We supply handling equipment to builders of foundry and car-body lines, who fit it into their own plant.
They ask for a floor-mounted six-axis robot arm for heavy parts, run from our existing control cabinet.

1. Volume and cost: 400 arms a year, at a works cost of no more than €38,000 each without the cabinet.
2. Load: 400 kg including the gripper, anywhere in reach. Its centre of gravity lies up to 150 mm in front of the tool mounting face and 100 mm off that face's centre line.
3. Reach: at least 2,150 mm from the vertical turning axis to the wrist centre. The base turns through at least 270°.
4. Speed: at least 80°/s for the base and both arm axes, 65°/s for the first two wrist axes and 110°/s for the last.
5. Repeatability: ±0.6 mm.
6. Faults: if power fails, the arm holds its load. It still knows its position after a year switched off. If control fails at full speed and load, mechanical stops catch the base and both arm axes.
7. Size: at most 2,200 kg. The foot fits an 800 mm square floor plate. As shipped, the arm stands within 2.3 m high, 1.4 m wide and 2.2 m long, and a truck with 150 x 60 mm forks lifts it.
8. Interfaces: tool face to ISO 9409-1-125-6-M10; M20 floor anchors; one 200 V three-phase servo output and one 90 V brake output per axis.
9. Gripper services: air at 8 bar, and a 24 V, 2 A line with ten signals, brought to the upper arm.
10. Environment: 0 to 45 °C, with coolant spray and abrasive dust at the gripper end.
11. The maker is a general machine builder that welds, grinds, mills, turns, cuts gears, works sheet and tube, and paints. Its suppliers offer mouldings, forgings, stampings, extrusions, springs, every common kind of casting, and catalogue drives.

---

**What 400 kg asks of each axis**

The load weighs 3,924 N. I set the tool face 240 mm from the wrist centre, so the load's centre lies up to 390 mm ahead and 100 mm aside, or 403 mm away. That asks 1,580 N m of either of the first two wrist axes, J4 and J5, and 390 N m of the last, J6.

The shoulder stands 300 mm ahead of the turning axis. The lower arm is 1,000 mm long. The forearm runs 180 mm up and 1,190 mm along, a distance of 1,204 mm. With the lower arm 65° forward, the wrist reaches 300 + 906 + 1,204 = 2,410 mm.

**Keeping the forearm's moment off the lower arm**

The plain layout puts a drive at the elbow. Even at the brief's minimum reach, the load alone would then turn the shoulder with 3,924 x (2.15 - 0.30 + 0.39) = 8,800 N m.

I use a parallelogram instead. Both arm drives sit at the shoulder, one in each cheek of the turret. The far one swings the lower arm (J2). The near one turns a 530 mm crank, which tilts the forearm through a link (J3). J2 now feels the load as if it hung at the elbow: 3,924 x 0.906 = 3,560 N m. The price is that the controller must keep the elbow between 25° and 153°, so J3's range depends on J2.

**Springs for one axis, weight for the other**

With its own weight, the arm asks an estimated 7,400 N m of J2 at full stretch. Two spring balancers take part of it. Their pins lie 232 mm above the shoulder and 745 mm up the arm. At 65° each pulls 8.2 kN on a 230 mm lever, so the pair gives 3,800 N m and leaves 3,600. A counterweight at 830 mm would need about 515 kg for this and take the arm past 2,200 kg.

On J3 the crank already reaches backward, so a weight costs little room there. Two cast-steel halves of about 100 kg each, some 830 mm out, give back 1,600 N m. With elbow, wrist and load level and in line, the load asks 3,924 x (1.204 + 0.403) = 6,300 N m. That leaves 4,700, plus the forearm's and wrist's overhang, less that of crank and link.

**Two motors and a shared reducer**

A motor chosen for each axis would be lighter, but the cost aim favours larger lots. J1 to J3 share one 38 N m motor and J4 to J6 one 14.3 N m motor, at 1,200 of each a year. J2 and J3 also share a 200:1 cycloidal reducer.

- J1: 38 x 186 x 0.7 = 4,900 N m rated and 11,700 at peak. The load at 2.8 m has 3,100 kg m², so the peak gives 3.7 rad/s² before the arm's own inertia.
- J2 and J3: 38 x 200 x 0.72 = 5,470 N m, taken as 5,400 rated; 13,000 at peak.
- J4 and J5: 14.3 x 178 x 0.77 = 1,960 N m on J4, and slightly more on J5.
- J6: limited by its amplifier to 900 N m rated and 1,500 at peak.

Each reducer's main bearings carry its joint; the lower arm's near side also rides on a ball bearing round the crank's hub. At the shoulders, 24 M12 screws on a 340 mm circle clamp motor plate and reducer to the cheek. At 60 kN each and friction of 0.12 they hold 29 kN m.

**A hollow turning axis, and a post that bends**

All lines rise through the J1 axis in a tube of 80 mm bore, so the motor stands 165 mm aside and drives by a 28:104 spur pair. I put this pair before the 50:1 reducer, not after it. Its 0.16 mm of backlash at 130 mm radius shrinks fiftyfold, to 0.07 mm at 2.8 m.

At 90°/s and 2.8 m the load holds ½ x 400 x 4.4² = 3.9 kJ, while a pair of urethane buffers takes an estimated 1.1 kJ. The J1 stop is therefore a 50 x 40 mm mild-steel post in a socket in the base. It bends in an overrun and is then replaced.

**A wrist with nothing electrical in it**

Motors at the wrist would stand in the spray, and their 42 kg would add 490 N m to J3. I put them behind the elbow, where they help to balance the forearm. Three nested shafts of 48, 30 and 15 mm run through the forearm to hollow reducers. Mitre gears and a side arm carry two of the drives past the bends. Turning one wrist axis therefore disturbs the next, which the controller must correct.

The forearm is a 152 mm tube with a wall of about 9 mm. The load bends it with about 33 MPa near its rear end.

**Iron castings, and what moulding asks of them**

Welded boxes would need long seams, stress relief and the same machining. At 400 a year, sand casting from split patterns is cheaper, and permanent dies would not pay.

- Base and motor plates are grey cast iron. Turret, lower arm, crank, link, elbow housing, forearm and wrist are ductile iron. The gear case is aluminium A356.
- Cast walls have 1 in 50 of draft. Only joint faces, seats, pads and holes are machined.
- Gears are 16MnCr5, hobbed, case-hardened and ground. Pins are 42CrMo4. Side covers and cable brackets are laser-cut S235; the wrist's two covers are aluminium.
- Motors, reducers, mitre gears, bearings, seals and buffers are bought.

**Leading the lines past the elbow**

Twelve motor cables, an air hose and a gripper cable leave the base in one bundle. Eight lines go on through the lower arm. Split glands grip them before the hub, in the arm's window and on both sides of the elbow. The free loop there bends on 130 mm or more, ten diameters of the 13 mm power cables.

**Building and servicing it**

Base, reducer and turret come first. Lower arm and crank are hoisted together between the cheeks, and both shoulder reducers are pushed in from outside. Forearm and wrist are built on a bench and then pinned into the fork. The weights hang on dowels while their screws go in. The balancers are pinned after these, with the arm upright: they are then shortest, but still hold 3.7 kN, so they must never be opened without a press. With its thread alone, a can's end would yield to a pin spanner. A 6 mm steel pin therefore locks it to its tube, in a hole drilled and reamed through the tube into the end while the press still holds both. At 240 MPa the pin shears at 28 x 240 = 6,700 N, or 600 N m at the thread's 90 mm radius; 400 N on a half-metre spanner gives 200. It lies just below the surface in a blind hole, and must be drilled out, in the press, before a can is opened. Grease ports, oil plugs and the battery hatch open from outside.

**Check against the brief**

- Cost: not costed; a costing against the €38,000 is due before release. Shared motors and reducers and sand castings serve it.
- Load: the motors' holding torque is met on J2, J4, J5 and J6, with 3,600 of 5,400, 1,580 of 1,960 twice before the wrist's own slight overhang, and 390 of 900 N m. These torques and the tilting loads are still to be checked against the reducers' ratings. J3 has only 700 N m left for the net overhang of its own links. That overhang must be worked out before release, and the counterweight enlarged if it is more; continuous holding at full stretch is then to be tested.
- Reach: met, 2,410 mm for 2,150. Turning: met, 300° for 270°.
- Speed: the gearing allows 90, 75 and 130°/s, where 80, 65 and 110 are asked. Holding these at full stretch under load must be worked out from the motors' torque curves, then tested.
- Repeatability: to be tested against ±0.6 mm, once the lost motion of reducers and wrist gears is summed.
- Power failure: met at rest; a stop from full speed on the brakes alone is to be tested, after its travel and heat are worked out. They hold 42 x 200 = 8,400 N m at the shoulder, against J3's 4,700 and its links' overhang, and 18 x 178 = 3,200 at the wrist, against 1,580.
- Position memory: met. Four C cells of about 7 Ah at 0.3 mA last over two years; one is asked.
- Stops: J1 missed by estimate; the post should take 4.6 kJ, but the arm's own energy adds to the load's 3.9. Forearm and wrist, some 150 kg at 2 m, bring 0.7, and turret, lower arm and rotor still more. The post must be stouter, sized for them all, which strains socket and anchors harder. J2 missed by estimate; the load brings 0.5 kJ to buffers good for about 1.1, the arm itself some 0.5 and the motor's rotor another 0.5. J3 missed: the load alone can bring 1.3 kJ, against about 1.1 downward and 0.44 upward, where there is room for only 9 mm of squeeze. At full stretch the link meets just one buffer. Steel crush tubes, renewed after an overrun like J1's post, must replace the buffers of J2 and J3, sized the same way and, where crank and lower arm stop each other, for both axes at full speed. They may cost some swing; with 20° less of J2 the reach is still 300 + 707 + 1,204 = 2,211 mm. All three axes' stops must be redrawn before release, then tested at full speed and load. The model still has the 50 x 40 mm post on J1 and the urethane buffers on J2 and J3.
- Mass: met by estimate, 1,900 of 2,200 kg. Foot: met, 710 mm square on a plate of 800.
- Shipping: met, about 2.0 m high, 1.2 wide and under 1.9 long, within 2.3, 1.4 and 2.2. The fork pockets are 200 x 100 mm inside, for forks of 150 x 60.
- Interfaces: met at the tool face, with six M10 on 125 mm, and at the foot, with 24 mm holes for M20. Each axis has one 200 V motor and one 90 V brake. Whether the cabinet reads their encoders and gives 38 A, 90 at peak, on J1 to J3 and 18 A, 44 at peak, on J4 to J6 must be checked against the cabinet's data. Gripper services: met, with a 10 bar coupling for 8 bar and a 12-pole, 3 A socket for 2 A and ten signals beside the gear case.
- Environment: to be tested. The wrist runs in grease behind lip seals, O-rings and a gasket. The motors' rated torque at 45 °C must be confirmed by their maker.

design.py (build123d, millimetres) builds the pieces and their assembly, and ends with product, the parts list, where each made piece names the folder of its shop programs. Its other words: bodies: what moves as one, the first standing still; joins: how the copies of a body hold; joints: a tree, each at 0 in the pose drawn; loops: pins that close a linkage; couples: gears, screws, belts and cables; springs: their two ends; cables: drawn only; order: each copy with the way it comes from, and how far; show: about six seconds of the product at work; stands: false if it is held, hung or bolted down; mounted: what a wall, door or bench holds; carries: the load of its use; yearly: how many are made in a year; spec: the ratings, loads, sizes and flows of such a product; drives: what moves each axis; tools: tool points with their payload. Part 1 of 5:

FILE: design.py
"""It faces -x."""

import math
from functools import cache
from types import SimpleNamespace as Sizes

from build123d import *


# ---------------------------------------------------------------- axes and links
SHOULDER_OUT, SHOULDER_HIGH = 300, 950
ARM_LONG, CRANK_LONG = 1000, 530
FOREARM_UP, FOREARM_LONG, FLANGE_OUT = 180, 1190, 240
LEAN = 48  # the lower arm stands this far back
LINK_Y = -35  # plane of crank, link and elbow tail
LUG_HIGH, BALANCER_TOP, BALANCER_Y = 232, 745, 278  # balancer pins: above the shoulder, up the arm, off the middle

X, Y, Z = Vector(1, 0, 0), Vector(0, 1, 0), Vector(0, 0, 1)
SIDES = (-1, 1)  # near, far
SHOULDER = Pos(-SHOULDER_OUT, 0, SHOULDER_HIGH)
ARM = SHOULDER * Rot(0, LEAN, 0)
ELBOW = Pos((ARM * Pos(0, 0, ARM_LONG)).position)
CRANK = SHOULDER * Pos(0, LINK_Y, 0)
LINK = CRANK * Pos(CRANK_LONG, 0, 0) * Rot(0, LEAN, 0)
FOREARM = ELBOW * Pos(0, 0, FOREARM_UP)
WRIST = FOREARM * Pos(-FOREARM_LONG, 0, 0)

LEAD = 0.5  # lead-in chamfer of seats, spigots and shaft ends, and the break of cut edges that a hand meets
SLIP, LOOSE, PILOT = 0.04, 0.14, 0.03  # play of a ground spigot and of a milled or turned one; the middle of a pilot bore's H7
SNUG, HOUSED = 0.01, 0.02  # grip of a bearing's journal (k5), and of the seat of a tapered or plain bearing; ball bearings have C3 clearance: the seats of the larger ones and of the idlers' grip by SNUG (M6), the others are on size (K6)
GRIP = {30: 0.05, 36: 0.05, 40: 0.05, 44: 0.06, 48: 0.06, 86: 0.08, 88: 0.08}  # of press fits, by diameter
FACED = 2  # cast skin that is cut away under the heads of the main joints' screws
DRAFT = 0.02  # of cast walls, from the parting: 1 in 50
SHIM = 0.5  # the middle one of a set of shims, chosen at assembly
PITCH = {4: 0.7, 5: 0.8, 6: 1, 8: 1.25, 10: 1.5, 12: 1.75, 16: 2, 20: 2.5}
CLEAR = {4: 4.5, 5: 5.5, 6: 6.6, 8: 9, 10: 11, 12: 13.5, 16: 17.5, 20: 22}
HEAD = {4: 7, 5: 8.5, 6: 10, 8: 13, 10: 16, 12: 18, 16: 24, 20: 30}
SINK = {5: 10, 6: 11, 8: 15, 10: 18, 12: 20, 16: 26, 20: 34}
CLAMP_HOLE = 6.6  # holds a large casting on the machine's table and is plugged afterwards
MARK = Sizes(d=3, deep=3)  # zero marks: two face each other across each joint when the arm is upright, the forearm level and the hand in line


# ---------------------------------------------------------------- places and features
def at(x, y, z, up=Z):
    """A place whose own z points along up."""
    return Location(Plane((x, y, z), x_dir=Z if abs(up.X) > 0.5 else X, z_dir=up))


def lift(z):
    return Pos(0, 0, z)


def spaced(count, first=0.0):
    return [first + 360 * k / count for k in range(count)]


def ring(place, circle, angles):
    return [place * Rot(0, 0, a) * Pos(circle / 2, 0, 0) for a in angles]


def grid(place, across, along):
    return [place * Pos(u, v, 0) for u in across for v in along]


def each(places):
    return [places] if isinstance(places, Location) else places


def turned_solid(points):
    """A solid about z through (radius, height) points."""
    return Solid.revolve(Face(Wire.make_polygon([(r, 0, z) for r, z in points])), 360, Axis.Z)


def boss(places, d, high, mode=Mode.ADD):
    add([p * Solid.make_cylinder(d / 2, high) for p in each(places)], mode=mode)


def drill(places, d, deep):
    boss([p * lift(-deep) for p in each(places)], d, deep, Mode.SUBTRACT)


def seat(places, d, deep):
    """A bored seat with its lead-in."""
    tool = turned_solid([(0, 0), (d / 2 + LEAD, 0), (d / 2, -LEAD), (d / 2, -deep), (0, -deep)])
    add([p * tool for p in each(places)], mode=Mode.SUBTRACT)


def spigot(place, d, high):
    r = (d - LOOSE) / 2
    add(place * turned_solid([(0, 0), (r, 0), (r, high - LEAD), (r - LEAD, high), (0, high)]))


def tapped(places, d, deep, pitch=None, spare=3):
    """A blind thread, with the tap drill's hole some pitches deeper."""
    pitch = pitch or PITCH[d]
    core, floor = round(d - pitch + 0.01, 1) / 2, -deep - spare * pitch
    tool = turned_solid([(0, 0), (d / 2, 0), (d / 2, -deep), (core, -deep), (core, floor), (0, floor)])
    add([p * tool for p in each(places)], mode=Mode.SUBTRACT)


def sunk(places, d, head_deep, deep):
    """A counterbored hole for a cap screw."""
    drill(places, SINK[d], head_deep)
    drill(places, CLEAR[d], deep)


def spot_faces(places, d):
    """Flat seats for screw heads, cut into the cast skin above these places."""
    boss(places, d, 2 * FACED, Mode.SUBTRACT)


def faced_band(band):
    """One flat seat for a ring of screw heads, cut in from the flange's rim by a disc cutter."""
    first, last = band.span
    add(band.place * sector(band.inner, band.inner + band.disc, (first + last) / 2, (last - first) / 2, 0, 2 * FACED), mode=Mode.SUBTRACT)
    if last - first < 360:
        boss(ring(band.place, 2 * band.inner + band.disc, band.span), band.disc, 2 * FACED, Mode.SUBTRACT)


def broken_rim(place, d, span=(0, 360)):
    """Breaks the rim of a round face that looks along the place's z."""
    first, last = span
    corner = Face(Wire.make_polygon([(d / 2 - LEAD, 0, 0), (d / 2 + LEAD, 0, -2 * LEAD), (d / 2 + LEAD, 0, 0)]))
    add(place * Rot(0, 0, first) * Solid.revolve(corner, last - first, Axis.Z), mode=Mode.SUBTRACT)


def faces_at(body, place):
    """The faces that lie in a place's plane and look along its z."""
    normal = place.z_axis.direction
    return [f for f in body.faces().filter_by(GeomType.PLANE) if f.normal_at().dot(normal) > 0.9999 and abs((f.center() - place.position).dot(normal)) < 0.01]


def broken_outlines(part, places):
    """Breaks the outer edges of the milled faces at these places."""
    chamfer([edge for place in each(places) for face in faces_at(part, place) for edge in face.outer_wire().edges()], LEAD)


def zero_mark(place):
    drill(place * lift(1), MARK.d, MARK.deep + 1)


def profile(steps, z=0.0):
    """The (radius, height) corners of (diameter, length) steps."""
    points = []
    for d, long in steps:
        points += [(d / 2, z), (d / 2, z + long)]
        z += long
    return points


def relieved(steps):
    """A profile whose thread reliefs slope at 45 degrees on the thread's side."""
    points = profile(steps)
    for k, ((before, _), (d, _), (after, _)) in enumerate(zip(steps, steps[1:], steps[2:]), 1):
        if d < min(before, after):
            corner, slope = (2 * k, (before - d) / 2) if before < after else (2 * k + 1, (d - after) / 2)
            points[corner] = (d / 2, points[corner][1] + slope)
    return points


def section(outside, inside=None):
    """The half section of a turned piece, anticlockwise, with every square outside corner broken."""
    corners = [Vector(*p) for p in relieved(outside) + profile(inside or [(0, length(outside))])[::-1]]
    points = []
    for k, point in enumerate(corners):
        before, after = point - corners[k - 1], corners[(k + 1) % len(corners)] - point
        broken = point.X > 0 and before.cross(after).Z > 0 and abs(before.dot(after)) < 1e-6 and min(before.length, after.length) > 2 * LEAD
        points += [point - before.normalized() * LEAD, point + after.normalized() * LEAD] if broken else [point]
    return [(p.X, p.Y) for p in points]


def length(steps):
    return sum(long for _, long in steps)


def turning(outside, inside=None):
    """Revolves a turned piece about z, from z = 0 upward."""
    revolve(Face(Wire.make_polygon([(r, 0, z) for r, z in section(outside, inside)])), Axis.Z)


def tube(d_out, d_in, z0, z1, mode=Mode.ADD):
    add(turned_solid([(d_in / 2, z0), (d_out / 2, z0), (d_out / 2, z1), (d_in / 2, z1)]), mode=mode)


def sector(r0, r1, middle, half, z0, z1):
    return Rot(0, 0, middle - half) * Solid.revolve(Face(Wire.make_polygon([(r0, 0, z0), (r1, 0, z0), (r1, 0, z1), (r0, 0, z1)])), 2 * half, Axis.Z)


def outline(corners):
    """A face through (u, v, corner radius) points."""
    points, marks = [Vector(u, v) for u, v, _ in corners], []
    for k, (point, (_, _, r)) in enumerate(zip(points, corners)):
        back, on = (points[k - 1] - point).normalized(), (points[(k + 1) % len(points)] - point).normalized()
        half = math.acos(back.dot(on)) / 2
        leg = r / math.tan(half)
        marks.append([point + back * leg, point + (back + on).normalized() * (r / math.sin(half) - r), point + on * leg] if r else [point])
    edges = []
    for mark, following in zip(marks, marks[1:] + marks[:1]):
        edges += [Edge.make_three_point_arc(*mark)] if len(mark) == 3 else []
        edges.append(Edge.make_line(mark[-1], following[0]))
    return Face(Wire(edges))


def inset(corners, wall):
    """The corners of an anticlockwise outline, moved inward by wall."""
    points, moved = [Vector(u, v) for u, v, _ in corners], []
    for k, (point, (_, _, r)) in enumerate(zip(points, corners)):
        before, after = (point - points[k - 1]).normalized(), (points[(k + 1) % len(points)] - point).normalized()
        inward = Z.cross(before + after) / (1 + before.dot(after))
        bulge = 1 if before.cross(after).Z > 0 else -1
        moved.append((point.X + inward.X * wall, point.Y + inward.Y * wall, r and max(r - bulge * wall, 4)))
    return moved


def octagon(u0, u1, half, cut_u, cut_v, r, ridge=0.0):
    """A chamfered section from u0 to u1, half to each side. A ridge at u = 0 gives the sides their draft."""
    lower = [(u0, -half + cut_v, r), (u0 + cut_u, -half, r), *([(0, -half - ridge, 0)] if ridge else []), (u1 - cut_u, -half, r), (u1, -half + cut_v, r)]
    return lower + [(u, -v, radius) for u, v, radius in lower[::-1]]


def oblong(wide, high, r):
    return [(u * wide / 2, v * high / 2, r) for u, v in ((-1, -1), (1, -1), (1, 1), (-1, 1))]


def crowned(corners, shift=0):
    """An anticlockwise section, shifted along v, whose two ends that cross the parting at v = 0 get their draft."""
    corners, out = [(u, v + shift, r) for u, v, r in corners], []
    for k, (u, v, r) in enumerate(corners):
        before, after = corners[k - 1][1], corners[(k + 1) % len(corners)][1]
        out.append((u + DRAFT * v * ((v * after < 0) - (v * before < 0)), v, r))
        out += [(u, 0, 0)] * (v * after < 0)
    return out


def faired(rows, count):
    """Rows at even steps, on curves that pass through the given rows and never overshoot them."""
    rates = [[(v - u) / (b[0] - a[0]) for u, v in zip(a, b)] for a, b in zip(rows, rows[1:])]
    slopes = [rates[0], *([2 * p * q / (p + q) if p * q > 0 else 0 for p, q in zip(a, b)] for a, b in zip(rates, rates[1:])), rates[-1]]
    out = []
    for i in range(count):
        s = rows[0][0] + (rows[-1][0] - rows[0][0]) * i / (count - 1)
        k = max(k for k in range(len(rows) - 1) if rows[k][0] <= s)
        h = rows[k + 1][0] - rows[k][0]
        t = (s - rows[k][0]) / h
        out.append([(1 + 2 * t) * (1 - t) ** 2 * a + t * (1 - t) ** 2 * h * p + t * t * (3 - 2 * t) * b + t * t * (t - 1) * h * q for a, b, p, q in zip(rows[k], rows[k + 1], slopes[k], slopes[k + 1])])
    return out


def lofted(sections, ruled=True):
    """A solid through (place, corners) sections."""
    return Solid.make_loft([(place * outline(corners)).outer_wire() for place, corners in sections], ruled)


def prism(place, corners, high):
    return place * Solid.extrude(outline(corners), Z * high)


def side(y):
    """The plane at y in which u is x and v is z; its own z points to the near side."""
    return at(0, y, 0, -Y)


def station(x):
    """The plane at x in which u is z and v is -y."""
    return at(x, 0, 0, X)


def skin(body, point, toward):
    """Where a line through this point leaves a body for the last time."""
    return max((p for p, _ in body.find_intersection_points(Axis(point, toward))), key=toward.dot)


def barrel(d, y0, y1, edge):
    """A drum about the y axis, with chamfered rims."""
    return side(0) * turned_solid([(0, -y1), (d / 2 - edge, -y1), (d / 2, edge - y1), (d / 2, -y0 - edge), (d / 2 - edge, -y0), (0, -y0)])


def cast_radius(d, y):
    return d / 2 - DRAFT * abs(y)


def cast_barrel(d, y0, y1, edge):
    """A barrel that is d across at the parting, y = 0, and has draft toward both ends."""
    r0, r1 = cast_radius(d, y0 + edge), cast_radius(d, y1 - edge)
    return side(0) * turned_solid([(0, -y1), (r1 - edge, -y1), (r1, edge - y1), (d / 2, 0), (r0, -y0 - edge), (r0 - edge, -y0), (0, -y0)])


def cast_boss(place, d, high):
    """A boss with draft, d across at its top."""
    add(place * Solid.make_cone(d / 2 + DRAFT * high, d / 2, high))


def drafted(corners, first, last, plane=side):
    """A solid between two levels, with draft from the parting at 0; the corners are those of its widest place."""
    levels = sorted({first, last, *[0] * (first * last < 0)})
    return lofted([(plane(t), inset(corners, DRAFT * (abs(t) - min(map(abs, levels))))) for t in levels])


def swung(corners, angle):
    """An outline about the shoulder, as an arm or crank that is turned rearward by this angle carries it."""
    return [(*tuple(Vector(u, v).rotate(Axis.Z, angle))[:2], r) for u, v, r in corners]


# ---------------------------------------------------------------- outer bodies of the castings
BASE = Sizes(half=355, flat=210, round=330, high=255, top=335, neck=624, wall=16, deck=35, foot=40, pad=360)


def base_plan(less):
    """The base from above: four flat sides, and a hollow at each foot."""
    half, flat, waist = BASE.half - less, BASE.flat - less, BASE.round * 0.7 - less * 0.7
    quarter = [(half, flat, 22), (waist + 32, flat, 10), (waist + 4, waist + 4, 60), (flat, waist + 32, 10), (flat, half, 22)]
    return [(*((u, v), (-v, u), (-u, -v), (v, -u))[k], r) for k in range(4) for u, v, r in quarter]


RAIL = Sizes(top=352, half=36)
BUFFER = Sizes(long=90, wide=40, high=30, plate=6, screws=(-30, 30), sink=18.9)
# The J1 stop is a mild steel post that stands in a socket. An overrun bends it over the socket's lip, and it is then replaced. About 35 degrees take up 4.6 kJ at 63 kN; at full speed and load the arm brings more, so the post must still be made stouter.
# The lip bears 125 kN. The socket has round corners and thick walls: its iron, good for 250 MPa, carries about 100, and 165 at the lip's very edge
STOP_POST = Sizes(outer=366, deep=50, thick=40, foot=110, top=455, angle=155, screws=(150, 215))
STOP_SOCKET = Sizes(inner=280, outer=394, half=75, bottom=90, top=262, play=3, relief=16, swing=92)


@cache
def base_body():
    with BuildPart() as part:
        add(lofted([(lift(0), base_plan(0)), (lift(BASE.high - 12), base_plan(5)), (lift(BASE.high), base_plan(12))]))
        add(lofted([(lift(0), octagon(3 - BASE.half, BASE.half - 3, BASE.half - 3, 30, 30, 12)), (lift(BASE.foot), octagon(5 - BASE.half, BASE.half - 5, BASE.half - 5, 30, 30, 12))]))
        neck = BASE.neck / 2
        add(turned_solid([(0, BASE.high - 30), (neck + 12, BASE.high - 30), (neck + 11, BASE.high + 12), (neck + 1, BASE.high + 36), (neck, BASE.top - 3), (0, BASE.top - 3)]))
        # guard rail
        rail = Face(Wire.make_polygon([(r, 0, z) for r, z in ((300, 240), (346, 240), (343, RAIL.top), (319, RAIL.top), (318, 325), (300, 325))]))
        span = [(0, 0, 0), *((-400, s * 400 * math.tan(math.radians(RAIL.half)), 0) for s in (1, -1))]
        add(Rot(0, 0, 135) * Solid.revolve(rail, 90, Axis.Z) & drafted(span, 240, RAIL.top, lift))
    return part.part


TURRET = Sizes(seat=378, flange=610, flange_high=25, drum=520, deck=545, gap=142, cheek=240, shelf=845, wall=18, lug_in=186, lug_out=240, lug=38)
YOKE_FULL = [(-130, 410, 8), (-70, 410, 8), (-95, 900, 80), (-40, 1050, 12), (-40, 1108, 12), (-150, 1108, 20), (-215, 1158, 60), (-514, 1158, 205), (-526, 800, 120), (-366, 503, 30), (-218, 488, 30)]
YOKE_SIDE = [(-128, 454, 8), (-76, 454, 8), (-98, 900, 70), (-44, 1052, 12), (-44, 1104, 12), (-152, 1104, 20), (-217, 1154, 60), (-508, 1154, 200), (-506, 860, 120), (-335, 548, 30), (-222, 490, 30)]
YOKE_SECTIONS = [(0, inset(YOKE_FULL, -4)), (165, YOKE_FULL), (226, YOKE_SIDE), (TURRET.cheek - 3, inset(YOKE_SIDE, 9))]
TURRET_GAP = [(-560, TURRET.shelf, 0), (-465, TURRET.shelf, 8), (-380, 757, 150), (-150, 757, 60), (-120, 620, 40), (-120, TURRET.deck + 1, 12), (0, TURRET.deck + 1, 0), (0, 1300, 0), (-560, 1300, 0)]
BELLY_POCKET = [(-540, 775, 0), (-540, 540, 0), (-348, 552, 20), (-398, 722, 30)]
WINDOW = Sizes(x=-342, z=688, wide=120, high=112, y=TURRET.cheek)


BUFFER_REAR, PLATE_PAD = Sizes(x=-96, y=168, z=1113), Sizes(x=-108, z=635)
SHELF_BUFFERS = Sizes(x=-491, y=46)
CRANK_REST = Pos(-185, LINK_Y, 770)  # stops J3 at 15.5 degrees up; its buffers have room for 9 mm of squeeze
J1_CENTRES, J1_TURN = 165, 55  # the J1 motor stands off the axis, on the far side
J1_MOTOR = Rot(0, 0, J1_TURN) * Pos(J1_CENTRES, 0, TURRET.deck + 5)


DOG = Sizes(top=440, reach=352, flank=STOP_POST.thick / 2 + BUFFER.high)  # its two lugs lie flat on the post's buffers
BRACKET_PAD = at(-80, 170, 822, X)  # carries the bracket that holds the cables before the arm's hub


def dog_flank(s, along):
    """A corner of the stop dog, on the flank that faces toward s."""
    point = Vector(along, -s * DOG.flank).rotate(Axis.Z, s * (180 - STOP_POST.angle))
    return point.X, point.Y, 4


def yoke(wall=0):
    sections = [(y - wall * (y > 200), inset(corners, wall)) for y, corners in YOKE_SECTIONS]
    return lofted([(side(y), corners) for y, corners in [(-y, c) for y, c in sections[:0:-1]] + sections])


def pocket(corners, half, edge):
    """A recess through the middle plane, with sloping ends."""
    return lofted([(side(y), inset(corners, edge * (abs(y) == half))) for y in (-half, edge - half, half - edge, half)])


@cache
def turret_body():
    step, top = TURRET.seat + 14, TURRET.seat + TURRET.flange_high + FACED
    with BuildPart() as part:
        add(yoke())
        add(prism(side(TURRET.gap), TURRET_GAP, 2 * TURRET.gap), mode=Mode.SUBTRACT)
        add(pocket(BELLY_POCKET, 118, 14), mode=Mode.SUBTRACT)
        r = TURRET.drum / 2
        add(turned_solid([(0, TURRET.seat), (TURRET.flange / 2, TURRET.seat), (TURRET.flange / 2, step), (TURRET.flange / 2 - 4, step), (TURRET.flange / 2 - 4, top), (r + 6, top), (r, top + 8), (r - 2, TURRET.deck - 14), (r - 14, TURRET.deck), (0, TURRET.deck)]))
        for s in SIDES:
            boss(SHOULDER * at(0, s * (TURRET.cheek - 8), 0, s * Y), 378, 8)
            lug = [(-70, 170, 0), (70, 170, 0), (TURRET.lug, 215, 20), (TURRET.lug, LUG_HIGH + TURRET.lug, 10), (-TURRET.lug, LUG_HIGH + TURRET.lug, 10), (-TURRET.lug, 215, 20)]
            add(prism(SHOULDER * side(TURRET.lug_out if s > 0 else -TURRET.lug_in), lug, TURRET.lug_out - TURRET.lug_in))
            add(Pos(WINDOW.x, 0, WINDOW.z) * drafted(oblong(WINDOW.wide + 12, WINDOW.high + 12, 11), s * 190, s * WINDOW.y))
            add(prism(Pos(BUFFER_REAR.x, s * BUFFER_REAR.y, BUFFER_REAR.z - 18), oblong(100, 52, 8), 18))
            add(Pos(PLATE_PAD.x, 0, PLATE_PAD.z) * drafted(oblong(42, 112, 11), s * 205, s * TURRET.cheek))
        add(prism(CRANK_REST * lift(-70), oblong(100, 92, 8), 70))
        boss(J1_MOTOR * lift(-45), 224, 45)  # pad of the J1 motor
        boss(ring(J1_MOTOR * lift(-45), 235, spaced(4, 45)), 28, 45)
        add(prism(BRACKET_PAD * lift(-24), oblong(64, 40, 8), 24))
        foot = TURRET.seat + 4
        add(prism(lift(foot), [dog_flank(-1, 250), dog_flank(-1, DOG.reach), (349, -62, 4), (355, 0, 0), (349, 62, 4), dog_flank(1, DOG.reach), dog_flank(1, 250)], top - foot))
        for s in SIDES:
            add(prism(lift(foot), [(296, s * 45, 4), (349, s * 62, 4), dog_flank(s, DOG.reach), dog_flank(s, 296)][::s], DOG.top - foot))
    return part.part


HUB = Sizes(d=356, half=135, slot=48, wall=16)
FORK = Sizes(gap=124, out=228, ear=176, floor=872)
FORK_ROOT = FORK.ear + 2 * DRAFT * FORK.out
# along the arm, front, rear, half width, chamfer in depth, chamfer in width
ARM_ROWS = [(70, 152, 135, 131, 30, 22), (200, 126, 102, 132, 30, 24), (330, 120, 90, 136, 34, 26), (500, 122, 86, 150, 40, 36), (655, 128, 86, 164, 48, 48),
            (715, 130, 88, 186, 52, 68), (775, 129, 90, 216, 56, 96), (870, 116, 88, 221, 54, 100), (1000, 82, 82, 221, 30, 84)]


CRANK_SLOT = [(-200, -200, 0), (200, -200, 0), (200, 630, 0), (-30, 244, 40), (-84, 124, 30), (-122, 72, 60), (-200, -80, 0)]
# Lugs that lie flat on the turret's buffers: at 52 degrees back, and at 66.5 degrees forward
REAR_STRIKE, FRONT_STRIKE = (z + BUFFER.high - SHOULDER_HIGH for z in (BUFFER_REAR.z, TURRET.shelf))
STOP_LUG = Sizes(outline=swung([(158, REAR_STRIKE, 4), (250, REAR_STRIKE, 4), (215, REAR_STRIKE + 86, 10)], 52), inner=100, outer=178)
FRONT_LUG = Sizes(outline=swung([(-216, FRONT_STRIKE, 6), (-150, FRONT_STRIKE, 0), (-150, -30, 0), (-270, -10, 0)], -66.5), half=95)
EXIT_AXIS = Pos(-16, 0, 830) * Rot(0, 15, 0)  # the pad by which the cables leave the arm aims them behind the elbow
ARM_EXIT = EXIT_AXIS * at(0, 226, 0, Y)
TAIL_GROOVE = [(110, 630, 0), (200, 630, 0), (200, 930, 0), (-20, 930, 0)]  # lets the elbow's tail lie back at full stretch


def arm_beam(wall=0, rows=ARM_ROWS):
    return lofted([(lift(z), inset(crowned(octagon(-front, rear, half, cut_u, cut_v, 22)), wall)) for z, front, rear, half, cut_u, cut_v in faired(rows, 24)], ruled=False)


@cache
def lower_arm_body():
    with BuildPart() as part:
        add(arm_beam())
        add(cast_barrel(HUB.d, -HUB.half, HUB.half, 6))
        add(lift(ARM_LONG) * cast_barrel(FORK_ROOT, -FORK.out, FORK.out, 1))
        add(drafted(FRONT_LUG.outline, -FRONT_LUG.half, FRONT_LUG.half))
        add(EXIT_AXIS * drafted(oblong(102, 102, 12), 190, ARM_EXIT.position.Y))
        add(prism(side(FORK.gap), [(-200, FORK.floor + 22, 0), (200, FORK.floor - 22, 0), (200, 1200, 0), (-200, 1200, 0)], 2 * FORK.gap), mode=Mode.SUBTRACT)
        add(prism(side(LINK_Y + HUB.slot), CRANK_SLOT, 2 * HUB.slot), mode=Mode.SUBTRACT)
        add(prism(side(LINK_Y + 54), TAIL_GROOVE, 108), mode=Mode.SUBTRACT)
        for s in SIDES:
            cast_boss(at(0, s * 150, BALANCER_TOP, s * Y), 58, TURRET.lug_out - 150)
            add(drafted(STOP_LUG.outline, s * STOP_LUG.inner, s * STOP_LUG.outer))
    return part.part


PIVOT = Sizes(eye=32, gap=34, out=66, boss=106)  # half widths at both ends of the link
# along the crank, bottom, top, half width
CRANK_ROWS = [(20, -118, 118, 43), (300, -86, 86, 43), (410, -70, 82, 43), (465, -66, 84, 59), (605, -66, 84, 59), (690, -128, 40, 59), (918, -128, 10, 59), (925, -128, 10, 43)]
CRANK_STOP = Pos(119, 0, 127 - BUFFER.high) * Rot(0, 0, 90)  # its buffers meet the lower arm when the elbow closes to 24 degrees, and the outer one the link when it opens to 155
CRANK_STRIKE = CRANK_REST.position.Z + BUFFER.high - SHOULDER_HIGH
CRANK_LUG = swung([(68, CRANK_STRIKE, 6), (175, CRANK_STRIKE, 0), (175, -120, 0), (20, -100, 0)], 15.5)  # lies flat on the crank's rest
WEIGHT = Sizes(pad=62, thick=124, bolts=[(730, -80), (870, -80)], dowels=[(705, -35), (890, -35)], dowel_hole=16.5)
WEIGHT_INNER = [(655, -128, 25), (760, -184, 40), (945, -176, 50), (1002, -90, 50), (995, 205, 45), (715, 186, 30), (606, 85, 30), (612, -60, 25)]
WEIGHT_OUTER = [(732, -130, 25), (780, -168, 40), (925, -160, 50), (984, -80, 50), (972, 196, 40), (810, 186, 30), (730, 70, 30), (718, -45, 25)]


@cache
def crank_body():
    with BuildPart() as part:
        add(lofted([(station(x), crowned(octagon(z0, z1, half, 8, 8, 6))) for x, z0, z1, half in CRANK_ROWS]))
        add(cast_barrel(250, -45, 45, 3))
        add(drafted(CRANK_LUG, -40, 40))
        add(prism(CRANK_STOP, oblong(100, 2 * BUFFER.wide + 8, 0), BUFFER.high), mode=Mode.SUBTRACT)
        add(Pos(CRANK_LONG, 0, 0) * cast_barrel(PIVOT.boss + 5, -PIVOT.out, PIVOT.out, 1))
    return part.part


@cache
def weight_body():
    """The near half of the counterweight; its inner face lies at y = -3."""
    with BuildPart() as part:
        add(lofted([(side(-3), WEIGHT_INNER), (side(-45), inset(WEIGHT_INNER, 2)), (side(10 - WEIGHT.thick), WEIGHT_OUTER), (side(-WEIGHT.thick), inset(WEIGHT_OUTER, 10))]))
        cast_boss(side(-45) * Pos(*WEIGHT.bolts[0]), 68, WEIGHT.thick - 45)
        dent = [(670, 15, 20), (860, 45, 30), (925, 160, 25), (670, 160, 20)]
        add(lofted([(side(32 - WEIGHT.thick), inset(dent, 16)), (side(-WEIGHT.thick - 1), dent)]), mode=Mode.SUBTRACT)
    return part.part


# along the link, front, rear
LINK_ROWS = [(0, 38, 38), (120, 44, 56), (400, 46, 92), (700, 46, 70), (900, 44, 52), (1000, 38, 38)]


@cache
def link_body():
    with BuildPart() as part:
        add(lofted([(lift(z) * Rot(0, 0, 90), [(u, v + (front - rear) / 2, r) for u, v, r in octagon(-28, 28, (front + rear) / 2, 8, 8, 6, 1)]) for z, front, rear in faired(LINK_ROWS, 14)], ruled=False))
        for z in (0, ARM_LONG):
            add(lift(z) * cast_barrel(88, -PIVOT.eye, PIVOT.eye, 2))
    return part.part


BARREL = Sizes(front=-64, rear=152, d=212, front_flange=250, rear_flange=264, flange=16, hub=156, hub_half=121)
SADDLE = [(-84, -14, 30), (0, -62, 50), (140, 45, 30), (140, 150, 0), (-56, 150, 0), (-56, 52, 8), (-84, 48, 8)]
# along the tail, bottom, top, half width
TAIL_ROWS = [(40, -42, 66, 48), (400, -48, 62, 48), (450, -50, 60, 59), (CRANK_LONG, -50, 52, 59)]
# A gusset spreads the tail's pull over the gear case's flange, with a round throat, and a skirt runs from it into the flange's rim: 85 MPa with 400 kg on the level forearm
THROAT = [(100, 16, 0), (165, 34, 0), (290, 44, 0), (290, 54, 0), (149, 66, 14), (149, 110, 0), (100, 110, 0)]
THROAT_PLAN = [(100, -90, 0), (140, -102, 0), (165, -102, 60), (290, -76, 0), (290, 6, 0), (165, 70, 60), (100, 70, 0)]
SKIRT = [(130, -121, 0), (130, 121, 0), (70, 101, 0), (36, 90, 0), (36, -70, 0)]


@cache
def elbow_housing_body():
    b = BARREL
    with BuildPart() as part:
        add(lift(FOREARM_UP) * station(0) * turned_solid([(0, b.front), (b.front_flange / 2, b.front), (b.front_flange / 2, b.front + 26), (b.d / 2, b.front + 40), (b.d / 2, b.rear - b.flange - FACED), (b.rear_flange / 2, b.rear - b.flange - FACED), (b.rear_flange / 2, b.rear - 3), (0, b.rear - 3)]))
        add(lift(FOREARM_UP) * station(b.rear - 3) * Solid.make_cylinder(b.rear_flange / 2, 3).cut(prism(Pos(-132, 0, 0), oblong(60, 200, 0), 3)))
        add(lofted([(side(y), inset(SADDLE, less)) for y, less in ((-92, 10), (-82, 1), (0, -1), (82, 1), (92, 10))]))
        add(cast_barrel(b.hub, -b.hub_half, b.hub_half, 4))
        add(lofted([(station(x), crowned(octagon(z0, z1, half, 9, 7, 5), -LINK_Y)) for x, z0, z1, half in TAIL_ROWS]))
        add(lofted([(side(y), [(u, v + DRAFT * abs(y) * (1 if v < 50 else -1), r) for u, v, r in THROAT]) for y in (-110, 0, 80)]) & prism(lift(0), THROAT_PLAN, 120))
        add(prism(station(b.rear - b.flange - FACED), SKIRT, b.flange + FACED - 3))
        add(Pos(CRANK_LONG, 0, 0) * cast_barrel(PIVOT.boss + 6, LINK_Y - PIVOT.out, LINK_Y + PIVOT.out, 1))
        for z in (8, 34):  # ribs of the stop pad
            add(prism(at(-70, 0, z, -X), oblong(14, 130, 5), 26))
    return part.part


GEAR_CASE = Sizes(rear=257, wall=16, flange=37)
CASE_PLATE = [(-110.5, -126, 22), (0, -236, 12), (212, 0, 30), (0, 236, 12), (-110.5, 126, 22)]
CASE_WAIST = [(-109, -112, 40), (0, -222, 50), (196, 0, 55), (0, 222, 50), (-109, 112, 40)]
CASE_NECK = [(-99, -70, 50), (10, -142, 70), (176, 0, 60), (10, 142, 70), (-99, 70, 50)]
CASE_EAR = [(20, -190, 0), (48, -220, 14), (134, -200, 14), (134, -60, 0)]  # carries the cable bracket


@cache
def gear_case_body():
    with BuildPart() as part:
        add(lofted([(station(BARREL.rear + 12), CASE_NECK), (station(BARREL.rear + 37), CASE_WAIST), (station(GEAR_CASE.rear - 22), inset(CASE_PLATE, 22 * DRAFT)), (station(GEAR_CASE.rear), CASE_PLATE)]))
        add(Pos(GEAR_CASE.rear, 0, 0) * drafted(CASE_EAR, -20, 0, station))
        flange = Solid.make_cone(BARREL.rear_flange / 2 + DRAFT * GEAR_CASE.flange, BARREL.rear_flange / 2, GEAR_CASE.flange, Plane((0, 0, 0), z_dir=-X))
        add(Pos(BARREL.rear + GEAR_CASE.flange, 0, 0) * (flange & drafted([(-108.5, -150, 0), (150, -150, 0), (150, 150, 0), (-108.5, 150, 0)], -GEAR_CASE.flange, 0, station)))
    return part.part


J4_FACE = 256  # the J4 output, from the wrist centre
TUBE = Sizes(front=J4_FACE + 96 - FOREARM_LONG, d=152, wall=10, front_flange=268, rear_flange=248, flange=20)


@cache
def forearm_body():
    t, r, rear = TUBE, TUBE.d / 2, BARREL.front
    with BuildPart() as part:
        rim = [(0, t.front, 0), (t.front_flange / 2, t.front, 0), (t.front_flange / 2, t.front + 22, 4), (r + 22, t.front + 34, 20), (r + 3, t.front + 70, 60), (r, t.front + 200, 0),
               (r + 2, rear - 110, 0), (r + 6, rear - 47, 40), (r + 22, rear - t.flange - FACED, 0), (t.rear_flange / 2, rear - t.flange - FACED, 2), (t.rear_flange / 2, rear, 0), (0, rear, 0)]
        add(station(0) * Solid.revolve(Rot(90, 0, 0) * outline(rim), 360, Axis.Z))
        for x in (t.front + 170, rear - 180):  # pads for equipment
            add(lofted([(Pos(x, 0, r - 20), oblong(90, 76, 14)), (Pos(x, 0, r + 7), oblong(76, 62, 12))]))
        add(lofted([(at(t.front + 170, 0, 20 - r, -Z), oblong(110, 76, 14)), (at(t.front + 170, 0, -r - 5, -Z), oblong(96, 62, 12))]))
    return part.part


CROSS_AXIS = 180  # mitre gears in the wrist's neck, from the wrist centre
# The side arm's rims are deep and wide where it leaves the neck: 400 kg at 0.5 m, with J4 turned by 90 degrees, bend it with 60 MPa, and 90 at the cover's threads
SIDE_ARM = Sizes(inner=96, plate=124, floor=122, out=162, cover=5, disc=232)
SIDE_OUTLINE = [(-85, -85, 84), (62, -85, 100), (155, -72, 60), (220, -32, 32), (220, 32, 32), (155, 72, 60), (62, 85, 100), (-85, 85, 84)]
WRIST_FLANGE = Sizes(d=224, thick=12)


@cache
def wrist_body_body():
    back = J4_FACE - WRIST_FLANGE.thick - FACED
    with BuildPart() as part:
        neck = [(0, 124, 0), (34, 133, 28), (62, 165, 60), (70, 200, 40), (90, back - 10, 20), (91, back, 0), (WRIST_FLANGE.d / 2, back, 1), (WRIST_FLANGE.d / 2, J4_FACE, 0), (0, J4_FACE, 0)]
        add(station(0) * Solid.revolve(Rot(90, 0, 0) * outline(neck), 360, Axis.Z))
        web = [(76, -82, 4), (155, -71, 60), (219, -31, 31), (219, 31, 31), (155, 71, 60), (76, 82, 4)]
        add(lofted([(side(-SIDE_ARM.inner - 2), web), (side(-10), [(130, -52, 4), (170, -58, 40), (230, -45, 30), (230, 45, 30), (170, 58, 40), (130, 52, 4)])]))
        room = outline([(0, 0, 0), (SIDE_ARM.disc / 2 + 5, 0, 9), (SIDE_ARM.disc / 2 + 5, 80, 0), (0, 80, 0)])
        add(at(0, -SIDE_ARM.inner - 1, 0, Y) * Solid.revolve(Rot(90, 0, 0) * room, 360, Axis.Z), mode=Mode.SUBTRACT)
        add(prism(Pos(0, -SIDE_ARM.inner - 1, -100), [(0, 0, 0), (120, 0, 40), (120, 80, 0), (0, 80, 0)], 200), mode=Mode.SUBTRACT)  # blends the web's tips into the arm
        add(prism(side(-SIDE_ARM.inner - 1), SIDE_OUTLINE, SIDE_ARM.out - SIDE_ARM.inner - 1))
        add(barrel(SIDE_ARM.disc, -SIDE_ARM.plate - FACED, -SIDE_ARM.inner, 1))
    return part.part


HAND = Sizes(face=-30, far=66, d=184, drum=176, shoulder=-120, seat=-150)


@cache
def hand_body():
    h = HAND
    with BuildPart() as part:
        add(barrel(h.d, h.face, h.far, 5))
        add(lofted([(Pos(0, 18, -20), oblong(172, 92, 14)), (Pos(0, 26, -90), oblong(160, 108, 40)), (Pos(0, 26, h.shoulder - 2), oblong(140, 108, 50))]))
        add(turned_solid([(0, h.seat), (h.drum / 2, h.seat), (h.drum / 2, h.shoulder - 6), (h.drum / 2 - 6, h.shoulder), (0, h.shoulder)]))
    return part.part


# ---------------------------------------------------------------- standard parts
def hex_socket(place, across, deep):
    add(prism(place * lift(-deep), [(across / math.sqrt(3) * math.cos(math.radians(a)), across / math.sqrt(3) * math.sin(math.radians(a)), 0) for a in spaced(6)], deep), mode=Mode.SUBTRACT)


HEX_KEY = {4: 3, 5: 4, 6: 5, 8: 6, 10: 8, 12: 10, 16: 14, 20: 17}


@cache
def make_cap_screw(d, long):
    """ISO 4762."""
    with BuildPart() as part:
        head = HEAD[d] / 2
        add(turned_solid([(0, -long), (d / 2 - 0.6, -long), (d / 2, 0.6 - long), (d / 2, 0), (head, 0), (head, 0.9 * d), (head - 0.09 * d, d), (0, d)]))
        hex_socket(lift(d), HEX_KEY[d], 0.55 * d)
    return part.part


def make_flat_screw(d, long):
    """ISO 10642."""
    with BuildPart() as part:
        add(turned_solid([(0, -long), (d / 2 - 0.6, -long), (d / 2, 0.6 - long), (d / 2, -0.62 * d), (1.12 * d, 0), (0, 0)]))
        hex_socket(lift(0), 0.6 * d, 0.44 * d)
    return part.part


@cache
def make_set_screw(d, long):
    """ISO 4026: a set screw, or the plug of a grease port."""
    with BuildPart() as part:
        add(turned_solid([(0, -long), (d / 2 - 0.6, -long), (d / 2, 0.6 - long), (d / 2, 0), (0, 0)]))
        hex_socket(lift(0), d / 2, d / 2)
    return part.part


def make_screw_plug():
    """DIN 908 M10 x 1, with a captive seal."""
    with BuildPart() as part:
        add(turned_solid([(0, -8), (4.4, -8), (5, -7.4), (5, 0), (7, 0), (7, 3), (0, 3)]))
        hex_socket(lift(3), 5, 5)
    return part.part


def make_grease_nipple():
    """DIN 71412 A M6."""
    with BuildPart() as part:
        add(turned_solid([(0, -4), (2.4, -4), (3, -3.4), (3, 0), (2.2, 3), (2.2, 5.5), (3.25, 7), (3.25, 8), (2, 10), (0, 10)]))
        with BuildSketch():
            RegularPolygon(3.5, 6, major_radius=False)
        extrude(amount=3)
    return part.part


@cache
def make_dowel(d, long):
    """ISO 2338."""
    with BuildPart() as part:
        boss(lift(0), d, long)
        chamfer(part.edges().filter_by(GeomType.CIRCLE), d / 10)
    return part.part


@cache
def make_diamond_pin(d, long):
    """A round p6 shank below z = 0, and above it a g6 head that bears on two lands only, toward y and -y. Its x points along the line to the joint's pilot, so the distance between these may stray."""
    shank, head, land, waist, lead = d + 0.02, d - 0.01, d / 4, 0.35 * d, d / 10
    tip = math.sqrt(head**2 - land**2) / 2
    with BuildPart() as part:
        add(turned_solid([(0, -long / 2), (shank / 2 - lead, -long / 2), (shank / 2, lead - long / 2), (shank / 2, -lead), (waist, -lead), (waist, 0), (head / 2, 0), (head / 2, long / 2 - lead), (head / 2 - lead, long / 2), (0, long / 2)]))
        with BuildSketch():
            Polygon((land / 2, -tip), (d, -tip), (d, tip), (land / 2, tip), (waist + 0.2, 0), align=None)
            mirror(about=Plane.YZ)
        extrude(amount=long / 2, dir=Z, mode=Mode.SUBTRACT)
    return part.part


def make_hole_plug():
    with BuildPart() as part:
        add(turned_solid([(0, -8), (3, -8), (CLAMP_HOLE / 2 + 0.1, -7), (CLAMP_HOLE / 2 + 0.1, 0), (0, 0)]))
    return part.part


def make_bulkhead(bore):
    """An air coupling or a round socket that screws into a sheet by M16 x 1.5."""
    with BuildPart() as part:
        add(turned_solid([(0, -10), (7.4, -10), (8, -9.4), (8, 0), (8.5, 6), (8.5, 22), (0, 22)]))
        with BuildSketch():
            RegularPolygon(10, 6, major_radius=False)
        extrude(amount=6)
        drill(lift(22), bore, 14)
    return part.part


def make_rod_nut():
    """ISO 4035 M20 x 1.5."""
    with BuildPart() as part:
        with BuildSketch():
            RegularPolygon(15, 6, major_radius=False)
            Circle(10, mode=Mode.SUBTRACT)
        extrude(amount=10)
    return part.part


def make_lock_nut(d, d_out, thick):
    """A slotted bearing nut of KM size, with a friction ring that locks it."""
    with BuildPart() as part:
        turning([(d_out - 8, 2), (d_out, thick - 2)], [(d, thick)])
        with PolarLocations(d_out / 2, 4):
            Box(6, 7, 3 * thick, mode=Mode.SUBTRACT)
    return part.part


# bore, outside, width
BEARINGS = {"6702": (15, 21, 4), "6002": (15, 32, 9), "6805": (25, 37, 7), "6905": (25, 42, 9), "6906": (30, 47, 9), "6909": (45, 68, 12), "6912": (60, 85, 13), "6822": (110, 140, 16),
            "16006": (30, 55, 9), "3004": (20, 42, 16), "61848": (240, 300, 28), "32008": (40, 68, 19), "32016": (80, 125, 29), "GE30ES": (30, 47, 22)}
GE_OUTER = 18  # width of the spherical bearing's outer ring, to ISO 12240-1


def inner_rim(name):
    """The diameter of the inner ring's shoulders."""
    d, d_out, _ = BEARINGS[name]
    return d + (0.5 if name == "6702" else 0.32) * (d_out - d)


def raceway(name, play, mode):
    """The band in which the balls or rollers run."""
    d, d_out, wide = BEARINGS[name]
    if name not in ("6002", "6805"):
        tube(d + 0.7 * (d_out - d) + 2 * play, d + 0.3 * (d_out - d), 0.25 * wide - play, 0.75 * wide + play, mode)


@cache
def make_inner_ring(name):
    d, _, wide = BEARINGS[name]
    with BuildPart() as part:
        tube(inner_rim(name), d, 0, wide)
        raceway(name, 0, Mode.ADD)
    return part.part


@cache
def make_outer_ring(name):
    _, d_out, wide = BEARINGS[name]
    short = (wide - GE_OUTER) / 2 if name == "GE30ES" else 0
    with BuildPart() as part:
        tube(d_out, inner_rim(name) + 0.2, short, wide - short)
        raceway(name, 0.1, Mode.SUBTRACT)
    return part.part


def make_ring(d, d_out, wide):
    """A plain bush, guide ring, spacer or shim."""
    with BuildPart() as part:
        tube(d_out, d, 0, wide)
    return part.part


SEAL_GRIP = 0.3  # of a seal's rubber case and of its lip


@cache
def make_lip_seal(d, d_out, wide):
    lip, case, t = (d - SEAL_GRIP) / 2, (d_out + SEAL_GRIP) / 2, min(2, wide / 4)
    with BuildPart() as part:
        add(turned_solid([(lip + t / 2, 0), (case, 0), (case, wide), (case - t, wide), (case - t, t), (lip + 1.5 * t, t), (lip + 1.5 * t, 0.75 * wide), (lip, 0.75 * wide), (lip, 0.6 * wide)]))
    return part.part


def make_end_cap(d, wide):
    """A rubber-cased cap that closes a bore."""
    with BuildPart() as part:
        boss(lift(0), d + SEAL_GRIP, wide)
        drill(lift(wide), d - 5, wide - 2.5)
    return part.part


# DIN 471 on 15 and 30, DIN 472 in 42 and 47; their lugs are left off
# Where lugs have no room there are snap rings: SW on a shaft, SB in a bore
CIRCLIPS = {15: Sizes(groove=14.3, rim=18.7, thick=1, wide=1.1), 30: Sizes(groove=28.6, rim=35.6, thick=1.5, wide=1.6),
            42: Sizes(groove=44.5, rim=36.3, thick=1.75, wide=1.85), 47: Sizes(groove=49.5, rim=40.7, thick=1.75, wide=1.85),
            "SW 15": Sizes(groove=14.4, rim=17.9, thick=1.2, wide=1.3), "SB 37": Sizes(groove=38.2, rim=33.6, thick=1.5, wide=1.6), "SB 47": Sizes(groove=48.2, rim=43.6, thick=1.5, wide=1.6)}


@cache
def make_circlip(d):
    c = CIRCLIPS[d]
    with BuildPart() as part:
        tube(max(c.groove, c.rim), min(c.groove, c.rim), 0, c.thick)
        add(sector(c.rim / 4, c.rim, 0, 8, 0, c.thick), mode=Mode.SUBTRACT)
    return part.part


def groove_of(d, z):
    """Diameter and both flanks of a circlip's groove."""
    return CIRCLIPS[d].groove, z, z + CIRCLIPS[d].wide


def shaft_groove(d, z0, z1):
    tube(d + 6, d, z0, z1, Mode.SUBTRACT)


def bore_groove(place, d):
    boss(place, CIRCLIPS[d].groove, CIRCLIPS[d].wide, Mode.SUBTRACT)


O_RING = Sizes(deep=0.78, wide=1.35)  # its groove, in cords: squeezed 22%, filled 75%


def o_ring_groove(pilot, cord, place=Pos()):
    inner, outer = (pilot + 3) / 2, (pilot + 3) / 2 + O_RING.wide * cord
    add(place * turned_solid([(inner, 0), (outer, 0), (outer, O_RING.deep * cord), (inner, O_RING.deep * cord)]), mode=Mode.SUBTRACT)


def sealed_seat(place, d, deep):
    """A spigot's seat, with a recess at its mouth for an O-ring of 2 mm cord."""
    drill(place, d + 4 * O_RING.wide, 2 * O_RING.deep)
    seat(place * lift(-2 * O_RING.deep), d, deep - 2 * O_RING.deep)


def make_spigot_o_ring(d):
    with BuildPart() as part:
        Torus(d / 2 + 1, 1)
    return part.part


def make_o_ring(pilot, cord):
    """It lies in the groove round a pilot."""
    with BuildPart() as part:
        with Locations(lift(O_RING.deep / 2 * cord)):
            Torus((pilot + 3 + O_RING.wide * cord) / 2, cord / 2)
    return part.part


# by the shaft's diameter: width, height, depth of the seat, length (DIN 6885; the low form on hollow shafts)
KEYS = {15: (5, 5, 3, 18), 24: (8, 7, 4, 36), 30: (8, 5, 3, 32), 35: (10, 8, 5, 50), 48: (8, 5, 3, 32)}
SHORT_KEY, HAND_KEY = 22, 25


@cache
def make_key(d, long=None):
    wide, high, _, usual = KEYS[d]
    with BuildPart() as part:
        with BuildSketch(Plane.YZ):
            SlotOverall(long or usual, wide, rotation=90)
        extrude(amount=high)
    return part.part


def key_place(d, z):
    return Pos(d / 2 - KEYS[d][2], 0, z)


def keyway_top(d):
    return d / 2 - KEYS[d][2] + KEYS[d][1] + 0.3


def key_seat(d, z, long=None):
    add(key_place(d, z) * make_key(d, long), mode=Mode.SUBTRACT)


def keyway(d, z0, z1):
    add(Pos(0, -KEYS[d][0] / 2, z0) * Solid.make_box(keyway_top(d), KEYS[d][0], z1 - z0), mode=Mode.SUBTRACT)


BUFFER_PAIR = [s * (BUFFER.wide / 2 + 1) for s in SIDES]


def make_buffer():
    """Urethane, bonded to a steel plate in which the screws' heads are sunk. Each stop of J2 and J3 has two, and strikes them flat:
    a sagging loaded arm presses them with 7 MPa, and 13 mm of squeeze take up 1.1 kJ."""
    b = BUFFER
    with BuildPart() as part:
        add(lofted([(lift(0), oblong(b.long, b.wide, 6)), (lift(b.plate), oblong(b.long, b.wide, 6)), (lift(b.high), oblong(b.long - 8, b.wide - 8, 6))]))
        hole = turned_solid([(0, 0), (CLEAR[8] / 2, 0), (CLEAR[8] / 2, b.plate - (b.sink - CLEAR[8]) / 2), (b.sink / 2, b.plate), (b.sink / 2, b.high), (0, b.high)])
        add([p * hole for p in grid(lift(0), b.screws, [0])], mode=Mode.SUBTRACT)
    return part.part


def make_grommet():
    with BuildPart() as part:
        add(turned_solid([(14, -3), (24, -3), (24, 0), (20, 0), (20, 4), (24, 4), (24, 7), (14, 7)]))
    return part.part


def make_cable_gland(d, ways):
    """A split rubber plate that snaps into a 4 mm sheet and grips each cable in a hole of its own."""
    with BuildPart() as part:
        add(turned_solid([(0, -3), (d / 2 + 4, -3), (d / 2 + 4, 0), (d / 2, 0), (d / 2, 4), (d / 2 + 4, 4), (d / 2 + 4, 7), (0, 7)]))
        for u, v, cable in ways:
            drill(Pos(u, v, 7), cable, 10)
    return part.part


def make_earth_lug():
    with BuildPart() as part:
        add(prism(Pos(1, 0, 0), oblong(16, 14, 6), 1))
        boss(at(7, 0, 3, X), 6, 12)
        drill(lift(1), 8.4, 1)
    return part.part


# ---------------------------------------------------------------- servo motors: z = 0 is the flange's face, the shaft points down
POWER_PLUG, MAIN_POWER_PLUG = Sizes(thread=23, pitch=1, d=31, back=62, out=44, high=34), Sizes(thread=40, pitch=1.5, d=50, back=62, out=62, high=44)
SIGNAL_PLUG = Sizes(thread=17, pitch=1, d=23, back=22, out=44, high=34)
MAIN_MOTOR = Sizes(flange=220, thick=22, across=212, long=185, cap_across=190, cap=65, pilot=200, cord=3, circle=235, screw=12, shaft=35, shaft_long=79, collar=10, bearing=(40, 80, 18),
                   plug=MAIN_POWER_PLUG, end_screw=12, end_deep=28)
WRIST_MOTOR = Sizes(flange=130, thick=14, across=126, long=211, cap_across=116, cap=58, pilot=110, cord=2, circle=145, screw=8, shaft=24, shaft_long=55, collar=6, bearing=(30, 55, 13),
                    plug=POWER_PLUG, end_screw=8, end_deep=20)


def eight_sided(across):
    return octagon(-across / 2, across / 2, across / 2, 0.293 * across, 0.293 * across, 8)


def socket_place(motor, plug):
    return at(0, -motor.across / 2, motor.long - plug.back, -Y)


def motor_screws(place, motor):
    return ring(place, motor.circle, spaced(4, 45))


def shaft_end(motor):
    """It is tapped, to DIN 332 D, for the screw that clamps a pinion against the shaft's collar."""
    return at(0, 0, -motor.shaft_long, -Z)


def make_motor_frame(m):
    with BuildPart() as part:
        add(prism(lift(0), oblong(m.flange, m.flange, 10), m.thick))
        add(prism(lift(m.thick), eight_sided(m.across), m.long - m.thick))
        boss(lift(-4), m.pilot - SLIP, 4)
        for plug in (m.plug, SIGNAL_PLUG):
            boss(socket_place(m, plug), plug.thread, 14)
        o_ring_groove(m.pilot, m.cord)
        drill(motor_screws(lift(m.thick), m), CLEAR[m.screw], m.thick)
        drill(lift(m.long - 22), m.across - 20, m.long - 44)
        drill(lift(m.long), m.bearing[1], m.long - 2)
        drill(lift(2), m.bearing[0] + 1, 6)
    return part.part

def make_motor_stator(m):
    """Laminations and windings."""
    with BuildPart() as part:
        tube(m.across - 20, 0.55 * m.across + 2, 40, 0.58 * m.long)
        tube(m.across - 34, 0.6 * m.across, 26, 0.58 * m.long + 14)
    return part.part


def make_motor_rotor(m):
    """Shaft, key and magnets."""
    with BuildPart() as part:
        boss(lift(-m.shaft_long), m.shaft, m.shaft_long)
        boss(lift(-m.collar), m.bearing[0], m.long + m.collar)
        boss(lift(40), 0.55 * m.across, 0.58 * m.long - 40)
        boss(lift(m.long), 12, 20)
        add(key_place(m.shaft, 5 - m.shaft_long + KEYS[m.shaft][3] / 2) * make_key(m.shaft))
        drill(shaft_end(m), m.end_screw, m.end_deep)
    return part.part


def make_motor_bearing(m):
    bore, d_out, wide = m.bearing
    return make_ring(bore + 0.2, d_out, wide)


def make_motor_brake(m):
    """Spring-applied, released by 90 V."""
    with BuildPart() as part:
        tube(m.across - 40, m.bearing[0] + 1, 0.58 * m.long + 20, m.long - 22)
    return part.part


def make_motor_encoder(m):
    """Absolute pulse coder, without its board."""
    with BuildPart() as part:
        tube(m.bearing[1] + 20, 13, m.long + 1, m.long + 26)
        tube(m.bearing[1] + 20, m.bearing[1] + 4, m.long, m.long + 1)
    return part.part


def make_encoder_board(m):
    with BuildPart() as part:
        boss(lift(m.long + 30), m.bearing[1] + 20, 1.6)
        boss(ring(lift(m.long + 26), m.bearing[1] + 8, spaced(3)), 6, 4)
        add([prism(p, oblong(14, 14, 0), 2) for p in ring(lift(m.long + 31.6), 36, spaced(3, 60))])
    return part.part


def make_motor_cap(m):
    with BuildPart() as part:
        rim = eight_sided(m.cap_across)
        add(lofted([(lift(m.long), rim), (lift(m.long + m.cap - 5), inset(rim, 2)), (lift(m.long + m.cap), inset(rim, 6))]))
        add(prism(lift(m.long), inset(rim, 6), m.cap - 6), mode=Mode.SUBTRACT)
    return part.part


def make_plug(plug):
    """A keyed, angled round plug with a coupling nut; its cable leaves along x."""
    with BuildPart() as part:
        boss(lift(2), plug.d, 18)
        boss(lift(20), plug.d - 5, plug.high - 22 + plug.d / 2)
        boss(at(0, 0, plug.high, X), plug.d - 8, plug.out)
        drill(lift(14), plug.thread, 12)
    return part.part


# ---------------------------------------------------------------- cycloidal reducers: z = 0 is the output's face
def three_groups(*angles):
    return [first + a for first in spaced(3) for a in angles]


J1_REDUCER = Sizes(body=470, start=5, high=125, flange=624, flange_from=5, flange_to=43, bore=430, carrier=400, face=400, top=112, pilot=200, pilot_high=6, cord=3, spigot=0, hollow=140,
                   case_circle=560, case_angles=spaced(24, 12), out_circle=330, out_angles=three_groups(-24, -8, 8, 24), ratio=50, face_seal=200, case_seal=472, kg=(56, 58, 7.5, 9, 2.5))
SHOULDER_REDUCER = Sizes(body=310, start=6, high=135, flange=372, flange_from=103, flange_to=135, bore=280, carrier=250, face=250, top=128, pilot=130, pilot_high=5, cord=3, spigot=300, hollow=56,
                         case_circle=340, case_angles=spaced(24), out_circle=200, out_angles=three_groups(-25.5, -8.5, 8.5, 25.5), ratio=200, face_seal=130, case_seal=300, kg=(20, 28, 0.75, 4.8, 1.9))
J4_REDUCER = Sizes(body=228, start=15, high=96, flange=268, flange_from=76, flange_to=96, bore=204, carrier=184, face=224, top=90, pilot=100, pilot_high=6, cord=2, spigot=214, hollow=62,
                   case_circle=246, case_angles=spaced(12), out_circle=202, out_angles=spaced(16, 135)[:13], ratio=54, face_seal=100, case_seal=214, kg=(7.2, 13, 0.48, 1.5, 0.6))
J5_REDUCER = Sizes(body=230, start=4, high=66, flange=230, flange_from=4, flange_to=66, bore=188, carrier=170, face=170, top=60, pilot=100, pilot_high=4, cord=2, spigot=196, hollow=45,
                   case_circle=214, case_angles=spaced(24, 67.5)[:16], out_circle=124, out_angles=spaced(15, -90)[2:-1], ratio=42, face_seal=142, case_seal=195, kg=(6.6, 7.9, 0.32, 0.87, 0.38))
J6_REDUCER = Sizes(body=176, start=4, high=72, flange=176, flange_from=4, flange_to=72, bore=130, carrier=116, face=116, top=66, pilot=60, pilot_high=4, cord=2, spigot=138, hollow=31,
                   case_circle=156, case_angles=spaced(12, 15), out_circle=98, out_angles=spaced(12, 15), ratio=42, face_seal=60, case_seal=137, kg=(5.3, 4, 0.16, 0.43, 0.2))
RECESS = 4.5  # takes a case's spigot or a motor's pilot
J5_BEARING = -1  # the J5 shaft's bearing lies in the J4 carrier, between a shoulder and a snap ring
J5_NECK_SCREWS = (-52.5, -37.5, -22.5, 22.5, 37.5, 52.5)  # where the side arm's rims are in the way, the case is screwed on from the hand's side
J4_PIN, J5_PIN, J6_PIN = 67.5, -114, 0  # an output's pilot centres what it carries, and a diamond pin on its bolt circle sets the angle
J1_PORTS, J4_PORTS, J6_PORTS = Sizes(z=36, angles=(90,)), Sizes(z=50, angles=(0, 180)), Sizes(z=38, angles=(90, 270))  # M8, by which grease is flushed past the discs


def case_holes(place, r):
    return ring(place, r.case_circle, r.case_angles)


def output_holes(place, r):
    return ring(place, r.out_circle, r.out_angles)


def pin_hole(place, r, angle):
    return ring(place, r.out_circle, [angle])[0]


def case_ports(r, ports):
    radius = (r.flange if r.flange_from < ports.z < r.flange_to else r.body) / 2
    return [Rot(0, 0, a) * at(radius, 0, ports.z, X) for a in ports.angles]


def case_joint(r):
    """The face of the case that lies on its housing."""
    return at(0, 0, r.high if r.spigot else r.flange_to, -Z)


def level(r, share):
    return round(r.start + share * (r.top - r.start))


def posts(r, z0, z1):
    inner, outer = r.hollow / 2 + 0.09 * r.carrier, 0.47 * r.carrier
    return [sector(inner, outer, a, 34, z0, z1) for a in spaced(3)]
